We want our own shut-off valve for the gas panels in chip-making tools. The panel builders we supply are tired of long lead times on this one item. It's a surface-mount diaphragm valve, opened by compressed air and shut by itself whenever the air is lost. It carries silane or nitrogen, from vacuum up to 10 bar, at -10 to 60 °C. Pilot air is 4 to 6 bar through a 4 mm tube, which has to turn to whichever side suits the panel. Plan on 3,000 a year.

It bolts to the standard 1.5 inch C-seal block: 38.1 mm square, four M5 screws on a 30.18 mm square, inlet in the centre and outlet 7.75 mm off, both 4.6 mm bore, with seal counterbores 7.4 mm wide and 0.6 mm deep. Neighbours sit close, so nothing but the tube and the screw heads may stick out past that square. Keep it under 135 mm tall with the tube fitting and under 650 g. We need a Cv of 0.55 and a million cycles. No rubber or grease may touch the gas, and nothing may slide in it. Customers must be able to check it for leaks with helium without opening it, and lift it off the panel from above. We want to renew worn gas-side parts in our clean room and keep the body.

Aim for a works cost of about €110. We have CNC turning and milling, welding, a small press shop and a clean room. Outside we can get castings, forgings, mouldings, sintered parts, laser cutting, springs, grinding, heat treatment and all the usual finishes.

The designer's answer:

The block fixes the underside, so my freedom lies above it: a 38.1 mm square and 135 mm of height. Four cases set the loads. The valve must stay shut against 10 bar, even when the pressure comes from the outlet and spreads under the diaphragm all round the seat. It must open on 4 bar. At 6 bar it must not damage its open stop. And it must work on vacuum, where nothing under the diaphragm helps it to rise.

**Lifting a diaphragm with nothing sliding in the gas**

Something has to raise the diaphragm off the seat. A stem welded to it would do so, but puts a weld in the gas and makes renewal dear. A return spring under it would rub in the gas. I choose a domed foil that springs up by itself and follows a loose button.

The dome is 26 mm across and rises 1.1 mm over a 24 mm span, a radius of 66 mm. The button's crown has a radius of 50 mm and bends it the other way. For a foil 0.1 mm thick, where it lies on the crown, the bending stress is 276,000 × 0.05 × (1/66 + 1/50) = 485 MPa. One foil of 0.3 mm would reach 1,455 MPa, above the 1,200 MPa or so at which hard 301 strip yields. So I stack three foils of 0.1 mm. I estimate the peak stress, with stretch included, at 680 MPa; that needs a life test. 301 suits silane and nitrogen, but would rule out halogen gases later.

The seat is PCTFE, which seals at a far lower load than metal on metal. Its mouth is 7.3 mm across. The stroke is 0.75 mm, but the opening at the seat's edge is less, because the crown takes 0.13 mm and the free dome falls 0.10 mm: 0.52 × π × 7.3 = 12 mm². Cv 0.55 wants about 15 mm² at a discharge coefficient of 0.62. More lift would help, but would also work the foils harder in each cycle. I kept the foil life and accepted less flow, which misses the brief. So before release the lift must grow past 15 / (π × 7.3) + 0.23 = 0.88 mm, far enough to make up for the ports too, on a dome whose foils still last a million cycles in test. The model still has the 0.75 mm stroke and the dome described above. Each extra 0.1 mm takes 5 N of the 55 N to spare at 4 bar and, since the domes alone push back with some 45 N over 0.75 mm, about 6 N of the 25 N to spare on the seat at 10 bar, which runs out first.

**Finding the force inside 38.1 mm**

I want at least 200 N left on the seat at 10 bar, about 9 N per millimetre of its edge. I estimate that domes and gas push back with 185 N, so the spring must give 385 N before any seal drag. One piston in a 36 mm bore, with 1 mm of wall left, gives 0.4 × (1,018 - 2 × 50) = 367 N at 4 bar, less its 8 mm stem and guide. That is too little. Three pistons at 16 mm pitch would make the valve 137 mm tall. Two fit.

Their bores are 32 and 34 mm, so that the fixed plate between them drops through the upper bore onto a shoulder. At 4 bar they give 0.4 × (754 + 858 - 50) = 625 N. The plate keeps air off the lower piston's back, and both backs are vented.

The spring has 3.5 mm wire, 24 mm outside diameter and 3.5 active coils: 81,500 × 3.5⁴ / (8 × 20.5³ × 3.5) = 51 N/mm. Compressed by 9 mm it gives 455 N shut, and 495 N at full lift. With 75 N of estimated seal drag, opening needs 570 N. Closing against 10 bar, with an estimated 45 N of drag once the air is gone, leaves 455 - 185 - 45 = 225 N on the seat.

Air runs down 3 mm bores in the rods and out through cross holes under each piston, so one port feeds both. The rods only touch end to end; spring and air keep them together. A shim on the upper piston meets the cap at full lift, and its thickness trims the stroke.

**Clamping foils without twisting them**

Welding the foils in would scrap the body with them, so I clamp them. The seat holder's rim ends in two round beads of 0.5 mm radius, one on the body's floor and one under the foils. Above the foils come a button holder, a spacer and the cylinder's M30 x 1 nose. At friction 0.14, each newton of clamp takes about 4 N mm of torque, so 40 N m gives 10 kN. A bead bedded in 0.2 mm wide then bears 10,000 / (π × 25 × 0.2) = 640 MPa. Annealed stainless would dent above the foils, so the button holder is 17-4PH, aged to H900.

Three tabs key the spacer to the body, so the cylinder turns on the spacer and not on the foils. A 2 mm gap under the cylinder's shell sends the whole load through the stack. The same clamp squeezes the seat's flange from 2.08 to 2.00 mm, as the gasket round the inlet. A 1.2 mm hole leads from the foils' back to the outside, for helium.

**Making 3,000 of them**

Nearly everything is round, and its sealing faces would need machining even on a casting or forging. So body and seat holder are turned from 316L bar, then milled or drilled and electropolished. The body has a 2 mm thread relief, and a 30° lead-in for the seat holder and foils. The cost aim decides the dry side: cylinder, cap and button are free-cutting 303, not 316L. The cylinder's bores are cut in one chucking, and its nose is silvered against galling.

Pistons and plate are turned from 6061-T6 and anodised. They hold 16 cm³ of metal; in steel they would add 83 g and bring the valve to 663 g. The seat is turned from rod, since a moulded one would still need its ends faced. The foils are stretched, restruck and trimmed in the press shop, all three from one tool. The spacer is laser-cut, aged and ground. O-rings, circlip, shim and a swivelling push-in elbow are bought.

**Order of assembly**

In the clean room, press the seat into its holder and lay both in the body, then the foils, button holder, button and spacer. Screw in the empty cylinder with a three-pin key and test with helium. Then load the lower piston, plate, circlip, upper piston with its shim, and spring. The cap's thread starts before the spring is loaded. Measure the stroke, change the shim if needed, and fit the elbow.

**Check against the brief**

- Block face: met, with ports, counterbores and screw holes as the brief gives them.
- Square: not surely met. The elbow stays inside, but base, cylinder and cap are all 38.1 mm, so play in the M30 thread can carry the cylinder and cap past the base. Both must be turned smaller outside before release.
- Height: met, 121 mm of the 135 allowed. Mass: met, 580 g of 650.
- Cv 0.55: missed. 12 mm² suggests 0.43 at best, since the ports add their own losses; to be measured once the lift has grown.
- Opening at 4 bar: 625 N against 570 N. The drag is an estimate, to be tested, also at -10 °C.
- Pilot air at 6 bar: met; the open stop bears 0.6 × 1,562 - 495 = 442 N on 93 mm², about 5 MPa, and the 6061-T6 under the shim yields at some 240 MPa.
- Shut at 10 bar: 225 N on the seat by estimate; leakage to be tested, also at 60 °C.
- Shut on loss of air: met, by the spring's 455 N against some 230 N from domes, gas and drag.
- Vacuum: how far the domes rise is to be tested.
- A million cycles: to be tested, above all on the foils.
- Clean gas path: met; the gas touches only 316L, 301 and PCTFE, and nothing slides in it.
- Helium check: met, through the hole behind the foils.
- Renewable gas-side parts: they all lift out of the body, but how well a new bead seals on the body's used floor is to be tested.
- Turning 4 mm tube: met; the elbow swivels all the way round, clear above the cap.
- Removal from above: met, with a nuisance. The cylinder overhangs the screw heads and passes 2.3 mm from their axes, just as far as a 4 mm key's corners reach, so the screws go in first and are best turned with a ball-ended key.
- Cost: not costed; machining times and bought parts must be added up against the €110 before release. The 303 dry side, the single foil tool and the standard bought parts serve it.

One more weak spot is the clamp force, which runs from 7 to 14 kN as friction goes from 0.2 to 0.1. The silvering must therefore be consistent, and every valve gets its helium test.

design.py (build123d, millimetres) builds the pieces and their assembly, and ends with product, the parts list, where each made piece names the folder of its shop programs. Its other words: bodies: what moves as one, the first standing still; joins: how the copies of a body hold; joints: a tree, each at 0 in the pose drawn; flexible: thin and springy; stops: copies that meet at the end of a range; springs: their two ends; order: each copy with the way it comes from, and how far; show: about six seconds of the product at work; stands: false if it is held, hung or bolted down; mounted: what a wall, door or bench holds; bends: pressed aside as the other moves; part_of: the larger machine; yearly: how many are made in a year; spec: the ratings, loads, sizes and flows of such a product.

FILE: design.py
"""Surface-mount diaphragm valve for pure gas: two ports, shut by a spring, opened by air on two pistons."""
import math

from build123d import *


STROKE = 0.75
ROD_BORE, PLAY = 8, 0.06  # guides of stem, rod and spigot
BREAK, FINE_BREAK = 0.3, 0.15  # broken edges
LEAD_D, LEAD_H = 0.8, 0.7  # 30 degree lead-ins for the O-rings
PITCH, THREAD_LEAD = 1, 0.7  # bonnet and cap threads
RELIEF_W, RELIEF_UNDER, RELIEF_OVER = 2, 1.6, 0.2  # their reliefs
VENT_D = 1.2  # vents and sniffer hole at the back

# Body; its underside is the surface mount 1.5 face for C-seals
BASE, BASE_H, BASE_R = 38.1, 8, 0.6
BOLT_SQUARE, BOLT_D, BOLT_MOUTH = 30.18, 5.3, 5.7  # for four M5
BOSS_D, BODY_H, BOSS_EDGE = 36, 31, 0.5
NECK_D, NECK_R = 33.4, 2
FLUTE_R, FLUTE_BLEND = 5, 1  # room for the screw heads
PORT_OFFSET, PORT_D, C_SEAL_D, C_SEAL_H = 7.75, 4.6, 7.4, 0.6  # the standard's ports
FLOOR_Z, CHAMBER_D, CHAMBER_TOP, BONNET_THREAD = 8.5, 26.1, 21, 30
FUNNEL_D, FUNNEL_TOP = 28.4, 23  # 30 degree lead-in for the seat holder and the foils

# Seat and seat holder; their heights are held to 0.02
SEAT_D, SEAT_FLANGE_D, SEAT_MOUTH, SEAT_FLARE = 9, 10.5, 7.3, 2.5
SEAT_TIGHT = 0.06  # pressed into the holder, so that no crevice is left
SEAT_NIP = 0.08  # the flange is the gasket round the inlet, drawn free: the holder squeezes it by 4 %, with 0.8 kN
RIM_D, RIM_BORE, RIM_H = 26, 24, 6  # the rim ends in two round beads, which bed in 0.2 wide under 10 kN
GALLERY_H, WEB_TOP = 2, 5.2  # only the lower bead stands on the body's floor
STOP_D, STOP_H = 11, 6.35  # steel ring that catches the foils once the seat has given 0.2
FLOW_HOLES, FLOW_D, FLOW_CIRCLE = 8, 3, 17

# Diaphragms and button: shut, the three domes bear 680 MPa and push back with 45 N, or 185 N with 10 bar under them
FOIL, BACKING_FOILS, DOME, DOME_BLEND = 0.1, 2, 1.1, 2
CROWN_R, BUTTON_BORE, BUTTON_H = 50, 12, 9  # the foils roll on the crown, inside its rim

# Button holder and spacer
CLAMP_H, CLAMP_RISE, GUIDE_D, GUIDE_H = 4.5, 1.4, 16, 10
CLAMP_BORE, POCKET_D, POCKET_H = 24.5, 13, 3.7
CLAMP_VENT_H, VENT_RING_D, VENT_RING_W = 2.7, 25, 1.5  # a groove joins the vent to the sniffer hole at any angle
SPACER_D, SPACER_BORE, SPACER_H = 25.7, 16.5, 1.8
TABS, TAB_D, TAB_CIRCLE, NOTCH_D, NOTCH_Z = 3, 4, 24.5, 4.3, 18.8  # key the spacer to the body

# Cylinder
SHELL_D, SHELL_Z, SHELL_TOP, SHELL_EDGE = 38.1, 33, 96.6, 0.8
LOWER_BORE, UPPER_BORE, WELL_Z, SHOULDER_Z = 32, 34, 36, 46
NOSE_BORE, NOSE_BORE_H, NOSE_THREAD_Z = 17, 4.5, 23.8
# It is tightened empty, by a pin key in its floor: 40 N m on the silvered nose (friction 0.14) give 10 kN
KEY_HOLES, KEY_D, KEY_DEPTH, KEY_CIRCLE = 3, 5, 4, 19
CAP_THREAD, REGISTER_D, REGISTER_FROM, REGISTER_TO = 36, 34.6, 80.7, 85.2  # the register centres the cap
VENT_BAND_Z = 44
SHELL_VENTS = (VENT_BAND_Z + LEAD_H, REGISTER_FROM + LEAD_H)  # over each piston, in bands where no O-ring rubs

# Greased O-rings (bore, cord) and their grooves (width, depth): 12 and 17 % squeeze
LOWER_RING, UPPER_RING, ROD_RING = (28, 2), (30, 2), (5.5, 1.5)
PISTON_GROOVE, ROD_GROOVE = (2.6, 1.75), (2, 1.25)

# Pistons and middle plate
PISTON_H, PISTON_PLAY, PLATE_H = 5, 0.12, 5
LOWER_Z, UPPER_Z = 38, 54
STEM_SEAL_Z, ROD_SEAL_Z, SPIGOT_SEAL_Z, SPIGOT_TOP = 31.5, 48.2, 80.5, 83.5
AIR_D, CROSS_D, CROSS_OFF = 3, 1.5, 1.4  # pilot air down the rods and out under each piston
CLIP_T, CLIP_GROOVE_D, CLIP_GROOVE_W = 1.5, 35.7, 1.6  # DIN 472 34 x 1.5
CLIP_PLAY = 0.15  # over the plate, which the air holds on its shoulder
CLIP_B, CLIP_LUG, CLIP_HOLE, CLIP_GAP = 3.3, 5.4, 2.5, 6.6
SHIM_D, SHIM_T = 14, 0.5  # DIN 988 8 x 14 at the open stop, picked from 0.1 to 1 thick to set the stroke within 0.05

# Spring: 51 N/mm, 455 N shut and 495 N open. Against 10 bar and 45 N of seal drag, 225 N press the seat;
# air at 4 bar gives 625 N, of which the seals take 75 N
WIRE, SPRING_D, COILS, SPRING_FREE, SPRING_FITTED = 3.5, 24, 3.5, 33, 24
SPRING_GUIDE_D, SPRING_LEAD = 16, 1

# Cap; its greased thread is set at 4 N m
CAP_H, CAP_FLATS, CAP_TURN = 1.8, 36.5, 60  # for a 1 7/16 in spanner
CAP_THREAD_L = 11.2  # longer than the spring's 9 of preload: the cap starts by hand and comes off unloaded
OPEN_STOP_Z, CAP_BORE_H, REGISTER_PLAY = 77, 13, 0.05
PILOT_THREAD, PILOT_PITCH = 5, 0.8  # M5 pilot port

# Extended push-in elbow for 4 mm tube
GASKET_H, STUD_AF, STUD_CORNERS, STUD_HEX_H, STUD_TURN = 0.4, 7, 7.8, 12, 45
STUD_NECK_D, STUD_H = 6.7, 13.4
ELBOW_TURN, ELBOW_AXIS, LEG_D, LEG_H, LEG_R, ARM_D = 199, 4.2, 7, 7.6, 1.5, 6.7
ARM_END_D, BARREL_D, BARREL_FROM, BARREL_TO, ELBOW_EDGE = 7.6, 8.8, 4.5, 14.6, 0.5
TUBE_BORE, COLLAR_D, COLLAR_T, COLLAR_MOUTH, COLLAR_TRAVEL = 4.1, 8.2, 1.4, 5.4, 0.8
STUD_THREAD_L, SWIVEL_D, SWIVEL_H, SLEEVE_D, SLEEVE_L = 4, 4.5, 2.2, 6, 5
ORIFICE, ELBOW_BORE = 2.5, 3


def crown(d):
    """Rise of the button's crown from its tip to the diameter d."""
    return CROWN_R - math.sqrt(CROWN_R ** 2 - d ** 2 / 4)


# The stack with the valve shut: the crown holds the three foils down on the seat's land
SEAT_H = RIM_H + DOME - STROKE + crown(SEAT_MOUTH)
FOIL_Z = FLOOR_Z + RIM_H
CLAMP_Z = FOIL_Z + (1 + BACKING_FOILS) * FOIL
BUTTON_Z = CLAMP_Z + DOME - STROKE
SNIFFER_Z = CLAMP_Z + CLAMP_VENT_H
NOSE_Z = CLAMP_Z + CLAMP_H + SPACER_H
CLIP_Z = SHOULDER_Z + PLATE_H + CLIP_PLAY
SPRING_Z = UPPER_Z + PISTON_H
SHIM_Z = OPEN_STOP_Z - STROKE - SHIM_T
STUD_Z = SHELL_TOP + CAP_H + GASKET_H
ELBOW_Z = STUD_Z + STUD_H
ROD_D = ROD_BORE - PLAY
UP = (Align.CENTER, Align.CENTER, Align.MIN)


def outline(corners):
    """Corners (diameter, z) or (diameter, z, chamfer) of a turned contour, as points (radius, z)."""
    points = [Vector(c[0] / 2, c[1]) for c in corners]
    result = []
    for i, (point, corner) in enumerate(zip(points, corners)):
        sides = (points[i - 1], points[(i + 1) % len(points)])
        result += [point + (side - point).normalized() * corner[2] for side in sides] if corner[2:] else [point]
    return [(p.X, p.Y) for p in result]


def half_section(corners):
    with BuildSketch(Plane.XZ) as sketch:
        Polygon(*outline(corners), align=None)
    return sketch.sketch


def groove(d, root_d, z, width):
    """Section of a groove from the diameter d to its root, its middle at z."""
    return half_section([(root_d, z - width / 2), (d, z - width / 2), (d, z + width / 2), (root_d, z + width / 2)])


def seal_groove(bore, z, width, depth):
    return bore, bore - 2 * depth, z, width


def to_back(z):
    """On the axis at z, pointing to +y."""
    return Location((0, 0, z), (-90, 0, 0))


BODY_FOOT = [(NECK_D, BASE_H + NECK_R), (NECK_D + 2 * NECK_R, BASE_H)]
BODY_BORE = [(BONNET_THREAD, BODY_H), (BONNET_THREAD, FUNNEL_TOP), (FUNNEL_D, FUNNEL_TOP), (CHAMBER_D, CHAMBER_TOP),
             (CHAMBER_D, FLOOR_Z), (0, FLOOR_Z)]
BODY_RELIEF = (FUNNEL_D, BONNET_THREAD + RELIEF_OVER, FUNNEL_TOP + RELIEF_W / 2, RELIEF_W)


def make_body():
    with BuildPart() as body:
        with BuildSketch():
            RectangleRounded(BASE, BASE, BASE_R)
        extrude(amount=BASE_H)
        chamfer(body.edges().filter_by(Plane.XY), BREAK)
        with BuildSketch(Plane.XY.offset(BASE_H + NECK_R)) as boss:
            Circle(BOSS_D / 2)
            with GridLocations(BOLT_SQUARE, BOLT_SQUARE, 2, 2):
                Circle(FLUTE_R, mode=Mode.SUBTRACT)
            fillet([v for v in boss.vertices() if v.Y and math.isclose(math.hypot(v.X, v.Y), BOSS_D / 2)], FLUTE_BLEND)
        extrude(amount=BODY_H - BASE_H - NECK_R)
        chamfer(body.edges().group_by(Axis.Z)[-1], BOSS_EDGE)
        revolve(half_section([(0, BASE_H + NECK_R), *BODY_FOOT, (0, BASE_H)]))
        with Locations((0, 0, BASE_H + NECK_R)):  # neck
            Torus(NECK_D / 2 + NECK_R, NECK_R, mode=Mode.SUBTRACT)
        with Locations((0, 0, BASE_H)), GridLocations(BOLT_SQUARE, BOLT_SQUARE, 2, 2):
            Cylinder(FLUTE_R, NECK_R, align=UP, mode=Mode.SUBTRACT)
            CounterSinkHole(BOLT_D / 2, BOLT_MOUTH / 2, counter_sink_angle=90)
        revolve(half_section([(0, BODY_H), *BODY_BORE]), mode=Mode.SUBTRACT)  # chamber
        revolve(groove(*BODY_RELIEF), mode=Mode.SUBTRACT)
        with Locations((0, 0, NOTCH_Z)), PolarLocations(TAB_CIRCLE / 2, TABS):
            Cylinder(NOTCH_D / 2, BODY_H, align=UP, mode=Mode.SUBTRACT)
        with Locations((0, 0, 0), (PORT_OFFSET, 0, 0)):  # inlet and outlet
            Hole(PORT_D / 2)
            Cylinder(C_SEAL_D / 2, C_SEAL_H, align=UP, mode=Mode.SUBTRACT)
        with Locations(to_back(SNIFFER_Z)):
            Cylinder(VENT_D / 2, BOSS_D, align=UP, mode=Mode.SUBTRACT)
    return body.part


SEAT_OUTSIDE = [(SEAT_D + SEAT_TIGHT, SEAT_H, FINE_BREAK), (SEAT_D + SEAT_TIGHT, GALLERY_H + SEAT_NIP),
                (SEAT_FLANGE_D, GALLERY_H + SEAT_NIP), (SEAT_FLANGE_D, 0, FINE_BREAK)]
SEAT_INSIDE = [(SEAT_MOUTH, SEAT_H), (PORT_D, SEAT_H - SEAT_FLARE), (PORT_D, 0, FINE_BREAK)]


def make_seat():
    with BuildPart() as seat:
        revolve(half_section(SEAT_OUTSIDE + SEAT_INSIDE[::-1]))
    return seat.part


BEAD_D, BEAD_R = (RIM_D + RIM_BORE) / 2, (RIM_D - RIM_BORE) / 4
HOLDER_INSIDE = [(RIM_BORE, GALLERY_H), (SEAT_D, GALLERY_H, FINE_BREAK), (SEAT_D, STOP_H)]


def make_seat_holder():
    with BuildPart() as holder:
        revolve(half_section([*HOLDER_INSIDE, (STOP_D, STOP_H), (STOP_D, WEB_TOP), (RIM_BORE, WEB_TOP)]))  # web and stop ring
        with BuildSketch(Plane.XZ):  # beaded rim
            with Locations((BEAD_D / 2, RIM_H / 2)):
                SlotOverall(RIM_H, 2 * BEAD_R, rotation=90)
        revolve()
        with PolarLocations(FLOW_CIRCLE / 2, FLOW_HOLES):
            Hole(FLOW_D / 2)
    return holder.part


def dome_line(z, rise=DOME):
    """A diaphragm's face from its apex out to the flat rim at z."""
    with BuildLine() as line:
        TangentArc((0, z + rise), (RIM_BORE / 2, z), tangent=(1, 0))
        Line((RIM_BORE / 2, z), (RIM_D / 2, z))
        fillet(line.vertices().sort_by(Axis.X)[1], DOME_BLEND)
    return line.line


def make_diaphragm():
    """A dome spring, drawn free: it stands STROKE into the shut button, which bends it onto the seat"""
    with BuildPart() as diaphragm:
        with BuildSketch(Plane.XZ):
            with BuildLine():
                add([dome_line(0), dome_line(FOIL)])
                Line((0, DOME), (0, DOME + FOIL))
                Line((RIM_D / 2, 0), (RIM_D / 2, FOIL))
            make_face()
        revolve()
    return diaphragm.part


BUTTON_D = BUTTON_BORE - PLAY
BUTTON_SHANK = [(BUTTON_D, BUTTON_H, BREAK), (BUTTON_D, crown(BUTTON_D))]


def make_button():
    with BuildPart() as button:
        with BuildSketch(Plane.XZ):
            with BuildLine():
                Polyline(outline([(0, 0), (0, BUTTON_H), *BUTTON_SHANK]))
                TangentArc((0, 0), (BUTTON_D / 2, crown(BUTTON_D)), tangent=(1, 0))
            make_face()
        revolve()
    return button.part


CLAMP_OUTSIDE = [(GUIDE_D, GUIDE_H, BREAK), (GUIDE_D, CLAMP_H), (RIM_D, CLAMP_H, BREAK), (RIM_D, CLAMP_H / 2)]
CLAMP_INSIDE = [(CLAMP_BORE, 0), (POCKET_D, CLAMP_RISE), (POCKET_D, POCKET_H), (BUTTON_BORE, POCKET_H), (BUTTON_BORE, GUIDE_H, BREAK)]
VENT_RING = (RIM_D, VENT_RING_D, CLAMP_VENT_H, VENT_RING_W)


def make_button_holder():
    with BuildPart() as holder:
        revolve(half_section([*CLAMP_INSIDE, *CLAMP_OUTSIDE, (RIM_D, 0, FINE_BREAK)]))
        revolve(groove(*VENT_RING), mode=Mode.SUBTRACT)
        with Locations(to_back(CLAMP_VENT_H)):  # vents the diaphragms' back
            Cylinder(VENT_D / 2, RIM_D, align=UP, mode=Mode.SUBTRACT)
    return holder.part


def make_spacer():
    """Tab washer: the cylinder turns on it, and its tabs pass the torque to the body, not to the diaphragms."""
    with BuildPart() as spacer:
        with BuildSketch():
            Circle(SPACER_D / 2)
            with PolarLocations(TAB_CIRCLE / 2, TABS):
                Circle(TAB_D / 2)
        extrude(amount=SPACER_H)
        Hole(SPACER_BORE / 2)
    return spacer.part


SHELL_NOSE = [(SPACER_D, NOSE_Z, BREAK), (SPACER_D, NOSE_THREAD_Z), (BONNET_THREAD, NOSE_THREAD_Z, THREAD_LEAD),
              (BONNET_THREAD, SHELL_Z), (SHELL_D, SHELL_Z, SHELL_EDGE), (SHELL_D, WELL_Z)]
SHELL_BORE = [(CAP_THREAD, SHELL_TOP), (CAP_THREAD, REGISTER_TO + RELIEF_W), (REGISTER_D + BREAK, REGISTER_TO),
              (REGISTER_D, REGISTER_TO - BREAK), (REGISTER_D, REGISTER_FROM), (UPPER_BORE, REGISTER_FROM - LEAD_H), (UPPER_BORE, SHOULDER_Z),
              (LOWER_BORE + LEAD_D, SHOULDER_Z), (LOWER_BORE + LEAD_D, VENT_BAND_Z), (LOWER_BORE, VENT_BAND_Z - LEAD_H),
              (LOWER_BORE, WELL_Z)]
NOSE_RELIEF = (BONNET_THREAD, BONNET_THREAD - RELIEF_UNDER, SHELL_Z - RELIEF_W / 2, RELIEF_W)
SHELL_RELIEF = (UPPER_BORE, CAP_THREAD + RELIEF_OVER, REGISTER_TO + RELIEF_W / 2, RELIEF_W)
CLIP_GROOVE = (UPPER_BORE, CLIP_GROOVE_D, CLIP_Z + CLIP_GROOVE_W / 2, CLIP_GROOVE_W)


def make_cylinder():
    stem_guide = [(ROD_BORE + LEAD_D, WELL_Z), (ROD_BORE, WELL_Z - LEAD_H), (ROD_BORE, NOSE_Z)]
    with BuildPart() as cylinder:
        revolve(half_section([*SHELL_NOSE, (SHELL_D, SHELL_TOP, BREAK), *SHELL_BORE, *stem_guide]))
        with Locations((0, 0, NOSE_Z)):
            Cylinder(NOSE_BORE / 2, NOSE_BORE_H, align=UP, mode=Mode.SUBTRACT)
        with Locations((0, 0, WELL_Z)), PolarLocations(KEY_CIRCLE / 2, KEY_HOLES):
            Hole(KEY_D / 2, KEY_DEPTH)
        for sizes in (NOSE_RELIEF, SHELL_RELIEF, CLIP_GROOVE):
            revolve(groove(*sizes), mode=Mode.SUBTRACT)
        revolve(half_section([(UPPER_BORE, CLIP_Z), (UPPER_BORE, CLIP_Z - LEAD_H), (UPPER_BORE + LEAD_D, CLIP_Z)]), mode=Mode.SUBTRACT)
        with Locations(*map(to_back, SHELL_VENTS)):
            Cylinder(VENT_D / 2, SHELL_D, align=UP, mode=Mode.SUBTRACT)
    return cylinder.part


LOWER_D, STEM_TIP, ROD_TOP = LOWER_BORE - PISTON_PLAY, BUTTON_Z + BUTTON_H - LOWER_Z, UPPER_Z - LOWER_Z
LOWER_STEM = [(ROD_D, STEM_TIP, BREAK), (ROD_D, 0), (LOWER_D, 0, BREAK), (LOWER_D, PISTON_H / 2)]
LOWER_ROD = [(ROD_D, ROD_TOP, BREAK), (ROD_D, PISTON_H), (LOWER_D, PISTON_H, BREAK)]
LOWER_GROOVES = [seal_groove(ROD_BORE, ROD_SEAL_Z - LOWER_Z, *ROD_GROOVE), seal_groove(LOWER_BORE, PISTON_H / 2, *PISTON_GROOVE)]
STEM_GROOVE = seal_groove(ROD_BORE, STEM_SEAL_Z - LOWER_Z, *ROD_GROOVE)
CROSS_HOLES, AIR_END = (-CROSS_OFF, ROD_TOP - CROSS_OFF), -2 * CROSS_OFF


def make_lower_piston():
    with BuildPart() as piston:
        revolve(half_section([(0, STEM_TIP), *LOWER_STEM, *LOWER_ROD[::-1], (0, ROD_TOP)]))
        for sizes in (*LOWER_GROOVES, STEM_GROOVE):
            revolve(groove(*sizes), mode=Mode.SUBTRACT)
        with Locations((0, 0, ROD_TOP)):
            Hole(AIR_D / 2, ROD_TOP - AIR_END)
        with Locations(*map(to_back, CROSS_HOLES)):
            Hole(CROSS_D / 2)
    return piston.part


PLATE_D = UPPER_BORE - PLAY
PLATE_GROOVE = seal_groove(UPPER_BORE, PLATE_H / 2, *PISTON_GROOVE)


def make_middle_plate():
    with BuildPart() as plate:
        revolve(half_section([(ROD_BORE, LEAD_H), (ROD_BORE + LEAD_D, 0), (PLATE_D, 0, FINE_BREAK),
                              (PLATE_D, PLATE_H, FINE_BREAK), (ROD_BORE, PLATE_H, FINE_BREAK)]))
        revolve(groove(*PLATE_GROOVE), mode=Mode.SUBTRACT)
    return plate.part


UPPER_D, HUB_TOP, UPPER_H = UPPER_BORE - PISTON_PLAY, SHIM_Z - UPPER_Z, SPIGOT_TOP - UPPER_Z
UPPER_OUTSIDE = [(ROD_D, UPPER_H, BREAK), (ROD_D, HUB_TOP), (SPRING_GUIDE_D, HUB_TOP, SPRING_LEAD),
                 (SPRING_GUIDE_D, PISTON_H), (UPPER_D, PISTON_H, BREAK)]
UPPER_GROOVES = [seal_groove(ROD_BORE, SPIGOT_SEAL_Z - UPPER_Z, *ROD_GROOVE), seal_groove(UPPER_BORE, PISTON_H / 2, *PISTON_GROOVE)]


def make_upper_piston():
    with BuildPart() as piston:
        revolve(half_section([(0, UPPER_H), *UPPER_OUTSIDE, (UPPER_D, 0, BREAK), (0, 0)]))
        for sizes in UPPER_GROOVES:
            revolve(groove(*sizes), mode=Mode.SUBTRACT)
        Hole(AIR_D / 2)
    return piston.part


def make_spring():
    with BuildPart() as spring:
        Cylinder(SPRING_D / 2, SPRING_FITTED, align=UP)
        Hole(SPRING_D / 2 - WIRE)
    return spring.part


CAP_FOOT, CAP_SEAT = OPEN_STOP_Z - SHELL_TOP, SPRING_Z + SPRING_FITTED - SHELL_TOP
CAP_PILOT_D = REGISTER_D - REGISTER_PLAY
CAP_OUTSIDE = [(SPRING_GUIDE_D, CAP_FOOT, SPRING_LEAD), (SPRING_GUIDE_D, CAP_SEAT), (CAP_PILOT_D, CAP_SEAT, BREAK),
               (CAP_PILOT_D, -CAP_THREAD_L), (CAP_THREAD, THREAD_LEAD - CAP_THREAD_L), (CAP_THREAD, 0), (SHELL_D, 0, BREAK)]
CAP_GUIDE = [(ROD_BORE + LEAD_D, CAP_FOOT), (ROD_BORE, CAP_FOOT + LEAD_H), (ROD_BORE, CAP_FOOT + CAP_BORE_H)]
CAP_RELIEF = (CAP_THREAD, CAP_THREAD - RELIEF_UNDER, -RELIEF_W / 2, RELIEF_W)


def make_cap():
    with BuildPart() as cap:
        revolve(half_section([*CAP_OUTSIDE, (SHELL_D, CAP_H, BREAK), (0, CAP_H), (0, CAP_FOOT + CAP_BORE_H), *CAP_GUIDE[::-1]]))
        revolve(groove(*CAP_RELIEF), mode=Mode.SUBTRACT)
        Hole(PILOT_THREAD / 2)
        with PolarLocations(CAP_FLATS / 2, 2):
            Box(SHELL_D, SHELL_D, CAP_H, align=(Align.MIN, Align.CENTER, Align.MIN), mode=Mode.SUBTRACT)
    return cap.part


def make_o_ring(bore, cord):
    with BuildPart() as ring:
        Torus((bore + cord) / 2, cord / 2)
    return ring.part


def make_spring_ring():
    outer = CLIP_GROOVE_D / 2
    reach, across = outer - CLIP_LUG + CLIP_HOLE, CLIP_GAP / 2 + CLIP_HOLE
    with BuildPart() as ring:
        with BuildSketch():
            Circle(outer)
            with Locations((0, -0.2 * CLIP_B)):
                Circle(outer - 0.8 * CLIP_B, mode=Mode.SUBTRACT)
            with Locations(*[(side * across, -math.sqrt(reach ** 2 - across ** 2)) for side in (-1, 1)]):  # lugs for the pliers
                Circle(CLIP_LUG / 2)
                Circle(CLIP_HOLE / 2, mode=Mode.SUBTRACT)
            Rectangle(CLIP_GAP, 2 * outer, align=(Align.CENTER, Align.MAX), mode=Mode.SUBTRACT)
        extrude(amount=CLIP_T)
    return ring.part


def make_shim():
    with BuildPart() as shim:
        Cylinder(SHIM_D / 2, SHIM_T, align=UP)
        Hole((ROD_BORE + PLAY) / 2)
    return shim.part


def make_elbow_gasket():
    with BuildPart() as gasket:
        Cylinder(STUD_AF / 2, GASKET_H, align=UP)
        Hole(PILOT_THREAD / 2)
    return gasket.part


def make_elbow_stud():
    with BuildPart() as stud:
        Cylinder(STUD_CORNERS / 2, STUD_HEX_H, align=UP)
        chamfer(stud.edges().filter_by(GeomType.CIRCLE), BREAK)
        with BuildSketch():
            RegularPolygon(STUD_AF / 2, 6, major_radius=False)
        extrude(amount=STUD_HEX_H, mode=Mode.INTERSECT)
        Cylinder(STUD_NECK_D / 2, STUD_H, align=UP)
        Cylinder(SWIVEL_D / 2, STUD_H + SWIVEL_H, align=UP)
        with Locations((0, 0, -STUD_THREAD_L)):
            Cylinder(PILOT_THREAD / 2, STUD_THREAD_L, align=UP)
        Hole(ORIFICE / 2)
    return stud.part


def along_tube(x):
    """On the tube's axis, x from the stud's, pointing outward."""
    return Location((x, 0, ELBOW_AXIS), (0, 90, 0))


def make_elbow_body():
    with BuildPart() as elbow:
        Cylinder(LEG_D / 2, LEG_H, align=UP)
        fillet(elbow.edges().sort_by(Axis.Z)[-1], LEG_R)
        with Locations(along_tube(0)):
            Cone(ARM_D / 2, ARM_END_D / 2, BARREL_FROM, align=UP)
        with Locations(along_tube(BARREL_FROM)):
            Cylinder(BARREL_D / 2, BARREL_TO - BARREL_FROM, align=UP)
        fillet(elbow.edges().filter_by(GeomType.CIRCLE).group_by(SortBy.RADIUS)[-1], ELBOW_EDGE)
        Cylinder((SWIVEL_D + PLAY) / 2, SWIVEL_H, align=UP, mode=Mode.SUBTRACT)
        Cylinder(ELBOW_BORE / 2, ELBOW_AXIS + ELBOW_BORE / 2, align=UP, mode=Mode.SUBTRACT)
        with Locations(along_tube(BARREL_TO)):
            CounterBoreHole(TUBE_BORE / 2, (SLEEVE_D + PLAY) / 2, SLEEVE_L, BARREL_TO - BARREL_FROM)
            Hole(ORIFICE / 2, BARREL_TO)
    return elbow.part


def make_elbow_collar():
    with BuildPart() as collar:
        Cylinder(COLLAR_D / 2, COLLAR_T, align=UP)
        with Locations((0, 0, -SLEEVE_L)):
            Cylinder(SLEEVE_D / 2, SLEEVE_L, align=UP)
        fillet(collar.edges().group_by(Axis.Z)[-1], ELBOW_EDGE)
        with Locations((0, 0, COLLAR_T)):
            CounterSinkHole(TUBE_BORE / 2, COLLAR_MOUTH / 2)
    return collar.part


if __name__ == "__main__":
    diaphragm, upper_ring, rod_ring = make_diaphragm(), make_o_ring(*UPPER_RING), make_o_ring(*ROD_RING)
    elbow_place = Location((0, 0, ELBOW_Z), (0, 0, ELBOW_TURN))
    assembly = Compound(children=[
        Location() * make_body(),  # Body-1
        Location((0, 0, FLOOR_Z)) * make_seat(),  # Seat-1
        Location((0, 0, FLOOR_Z)) * make_seat_holder(),  # Seat holder-1
        Location((0, 0, FOIL_Z)) * diaphragm,  # Wetted diaphragm-1
        *[Location((0, 0, FOIL_Z + (i + 1) * FOIL)) * diaphragm for i in range(BACKING_FOILS)],  # Backing diaphragm
        Location((0, 0, BUTTON_Z)) * make_button(),  # Button-1
        Location((0, 0, CLAMP_Z)) * make_button_holder(),  # Button holder-1
        Location((0, 0, CLAMP_Z + CLAMP_H)) * make_spacer(),  # Spacer-1
        Location() * make_cylinder(),  # Cylinder-1
        Location((0, 0, LOWER_Z)) * make_lower_piston(),  # Lower piston-1
        Location((0, 0, SHOULDER_Z)) * make_middle_plate(),  # Middle plate-1
        Location((0, 0, CLIP_Z)) * make_spring_ring(),  # Spring ring-1
        Location((0, 0, UPPER_Z)) * make_upper_piston(),  # Upper piston-1
        Location((0, 0, SHIM_Z)) * make_shim(),  # Stroke shim-1
        Location((0, 0, LOWER_Z + PISTON_H / 2)) * make_o_ring(*LOWER_RING),  # Lower O-ring-1
        *[Location((0, 0, z)) * upper_ring for z in (SHOULDER_Z + PLATE_H / 2, UPPER_Z + PISTON_H / 2)],  # Upper O-ring
        *[Location((0, 0, z)) * rod_ring for z in (STEM_SEAL_Z, ROD_SEAL_Z, SPIGOT_SEAL_Z)],  # Rod O-ring
        Location((0, 0, SPRING_Z)) * make_spring(),  # Spring-1
        Location((0, 0, SHELL_TOP), (0, 0, CAP_TURN)) * make_cap(),  # Cap-1
        Location((0, 0, SHELL_TOP + CAP_H)) * make_elbow_gasket(),  # Elbow gasket-1
        Location((0, 0, STUD_Z), (0, 0, STUD_TURN)) * make_elbow_stud(),  # Elbow stud-1
        elbow_place * make_elbow_body(),  # Elbow body-1
        elbow_place * along_tube(BARREL_TO + COLLAR_TRAVEL) * make_elbow_collar(),  # Elbow collar-1
    ])


def thread(male, d, pitch, z0, z1):
    return {"male": male, "d": d, "pitch": pitch, "from": [0, 0, z0], "to": [0, 0, z1]}


def from_above(travel, *copies):
    return [{"put": [copy], "from": [0, 0, 1], "travel": travel} for copy in copies]


ELBOW = "extended push-in elbow M5, 4 mm tube, swivelling, 10 bar"
TUBE_WAY = [math.cos(math.radians(ELBOW_TURN)), math.sin(math.radians(ELBOW_TURN)), 0]
FOIL_ALLOY = "stainless spring steel 301"
DIAPHRAGMS = ["Wetted diaphragm-1", *[f"Backing diaphragm-{i + 1}" for i in range(BACKING_FOILS)]]
WETTED = ["Body-1", "Seat-1", "Seat holder-1", "Wetted diaphragm-1"]
product = {
    "name": "Surface-mount pneumatic diaphragm valve",
    "yearly": 3000,
    "part_of": "gas stick of a chip-making tool",
    "stands": False, "mounted": ["Body-1"],  # by the gas stick's four M5 screws, over its two C-seals
    "pieces": {
        "Body": {"folder": "body", "material": "stainless steel 316L", "finish": "polished stainless",
                 "threads": [thread(False, BONNET_THREAD, PITCH, BODY_H, FUNNEL_TOP + RELIEF_W)]},
        "Seat": {"folder": "seat", "material": "PCTFE", "finish": "white plastic"},
        "Seat holder": {"folder": "seat_holder", "material": "stainless steel 316L", "finish": "polished stainless"},
        "Wetted diaphragm": {"folder": "diaphragm", "material": FOIL_ALLOY, "finish": "polished stainless", "flexible": True},
        # the backing foils need no polish, but are made in one lot with the wetted one
        "Backing diaphragm": {"folder": "diaphragm", "material": FOIL_ALLOY, "finish": "polished stainless", "flexible": True},
        "Button": {"folder": "button", "material": "stainless steel 303", "finish": "polished stainless"},
        "Button holder": {"folder": "button_holder", "material": "stainless steel 17-4PH", "finish": "stainless"},
        "Spacer": {"folder": "spacer", "material": "stainless steel 17-4PH", "finish": "stainless"},
        "Cylinder": {"folder": "cylinder", "material": "stainless steel 303", "finish": "stainless",
                     "threads": [thread(True, BONNET_THREAD, PITCH, NOSE_THREAD_Z, SHELL_Z - RELIEF_W),
                                 thread(False, CAP_THREAD, PITCH, SHELL_TOP, REGISTER_TO + RELIEF_W)]},
        "Lower piston": {"folder": "lower_piston", "material": "aluminium 6061-T6", "finish": "anodised aluminium"},
        "Middle plate": {"folder": "middle_plate", "material": "aluminium 6061-T6", "finish": "anodised aluminium"},
        "Upper piston": {"folder": "upper_piston", "material": "aluminium 6061-T6", "finish": "anodised aluminium"},
        "Spring": {"folder": "spring", "material": "spring steel", "finish": "blackened steel"},  # peened valve spring wire
        "Cap": {"folder": "cap", "material": "stainless steel 303", "finish": "stainless",
                "threads": [thread(True, CAP_THREAD, PITCH, -CAP_THREAD_L, -RELIEF_W),
                            thread(False, PILOT_THREAD, PILOT_PITCH, CAP_H, CAP_FOOT + CAP_BORE_H)]},
        "Spring ring": {"bought": "bore circlip DIN 472 34 x 1.5, groove 35.7 x 1.6", "material": "stainless spring steel",
                        "finish": "stainless", "grams": 3.2, "flexible": True},
        "Stroke shim": {"bought": "shim ring 8 x 14 x 0.5, steel, DIN 988", "material": "steel strip, cold rolled",
                        "finish": "steel", "grams": 0.4},
        "Lower O-ring": {"bought": "ORING {}x{}".format(*LOWER_RING), "material": "rubber NBR"},
        "Upper O-ring": {"bought": "ORING {}x{}".format(*UPPER_RING), "material": "rubber NBR"},
        "Rod O-ring": {"bought": "ORING {}x{}".format(*ROD_RING), "material": "rubber NBR"},
        "Elbow gasket": {"bought": "sealing washer M5, 5 x 7 x 0.4", "material": "PA6", "finish": "dark grey plastic", "grams": 0.01},
        "Elbow stud": {"bought": ELBOW, "material": "brass", "finish": "nickel", "grams": 4.5,
                       "threads": [thread(True, PILOT_THREAD, PILOT_PITCH, 0, -STUD_THREAD_L)]},
        "Elbow body": {"bought": ELBOW, "material": "pbt", "finish": "#c9c6bc plastic", "grams": 1},
        "Elbow collar": {"bought": ELBOW, "material": "pom", "finish": "#b9bab0 plastic", "grams": 0.2},
    },
    "bodies": {
        "frame": ["Body-1"],
        # button and pistons are not joined: spring, domes and air keep them pressed end to end
        "stem": ["Button-1", "Lower piston-1", "Upper piston-1", "Stroke shim-1", "Lower O-ring-1", "Upper O-ring-2",
                 "Rod O-ring-1", "Rod O-ring-2", "Rod O-ring-3"],
        "elbow": ["Elbow body-1"],
        "collar": ["Elbow collar-1"],
    },
    "joins": [["Seat-1", "Seat holder-1", "press"]],
    "joints": [
        {"name": "lift", "type": "slide", "on": "frame", "moves": "stem", "at": [0, 0, LOWER_Z], "axis": [0, 0, 1], "range": [0, STROKE]},
        {"name": "swivel", "type": "hinge", "on": "frame", "moves": "elbow", "at": [0, 0, ELBOW_Z], "axis": [0, 0, 1]},
        {"name": "release", "type": "slide", "on": "elbow", "moves": "collar", "at": [0, 0, ELBOW_Z + ELBOW_AXIS],
         "axis": TUBE_WAY, "range": [-COLLAR_TRAVEL, 0]},
    ],
    # shut, the stop is the seat, which the button meets through the three foils
    "stops": [{"joint": "lift", "at": 0, "between": ["Button-1", DIAPHRAGMS[-1]]},
              {"joint": "lift", "at": STROKE, "between": ["Stroke shim-1", "Cap-1"]}],
    "springs": [{"copy": "Spring-1", "from": ["stem", [0, 0, SPRING_Z]], "to": ["frame", [0, 0, SPRING_Z + SPRING_FITTED]]}],
    "bends": [[copy, "Button-1"] for copy in DIAPHRAGMS],  # it presses the top foil, and that the others
    "order": [
        {"put": ["Body-1"]},
        {"group": "seat", "steps": [{"put": ["Seat-1"]}, *from_above(10, "Seat holder-1")]},
        *from_above(30, "@seat", *DIAPHRAGMS, "Button holder-1", "Button-1", "Spacer-1", "Cylinder-1"),
        {"group": "lower", "steps": [{"put": ["Lower piston-1"]}, *from_above(20, "Lower O-ring-1", "Rod O-ring-2"),
                                     {"put": ["Rod O-ring-1"], "from": [0, 0, -1], "travel": 15}]},
        {"group": "plate", "steps": [{"put": ["Middle plate-1"]}, *from_above(10, "Upper O-ring-1")]},
        {"group": "upper", "steps": [{"put": ["Upper piston-1"]}, *from_above(35, "Upper O-ring-2", "Stroke shim-1", "Rod O-ring-3")]},
        *from_above(75, "@lower", "@plate", "Spring ring-1", "@upper", "Spring-1", "Cap-1"),
        *from_above(15, "Elbow gasket-1"),
        {"put": ["Elbow stud-1", "Elbow body-1", "Elbow collar-1"], "from": [0, 0, 1], "travel": 15},
    ],
    "show": [{"move": {"swivel": 180}, "seconds": 1.2},
             {"move": {"release": -COLLAR_TRAVEL}, "seconds": 0.3}, {"move": {"release": 0}, "seconds": 0.3},
             *[{"move": {"lift": lift}, "seconds": 0.8} for lift in (STROKE, 0, STROKE, 0)],
             {"move": {"swivel": 0}, "seconds": 1.2}],
    "spec": {
        "size": [BASE, BASE, 121], "grams": 580, "bar": 10, "range_c": [-10, 60],
        "mates": [["Body-1", "surface mount 1.5 part", [0, 0, 0], [0, 0, -1]], ["Cap-1", "M5"]],
        "wetted": WETTED, "vacuum": WETTED, "meets": ["SiH4", "N2"],
        "flows": [{"of": "process gas", "bar": 10, "in": [0, 0, 1], "out": [PORT_OFFSET, 0, 1],
                   "open": {"lift": STROKE}, "shut": {"lift": 0}},
                  *[{"of": "air", "bar": 6, "in": [0, 0, ELBOW_Z + ELBOW_AXIS], "out": [ROD_BORE, 0, z - CROSS_OFF]} for z in (LOWER_Z, UPPER_Z)]],
        "work": [{"drive": "lift", "by": "fluid", "out": "lift", "travel": STROKE, "rated": 625}],
        "loads": [{"in": "Body-1", "bar": 10}, {"in": "Cylinder-1", "bar": 6}],
    },
}
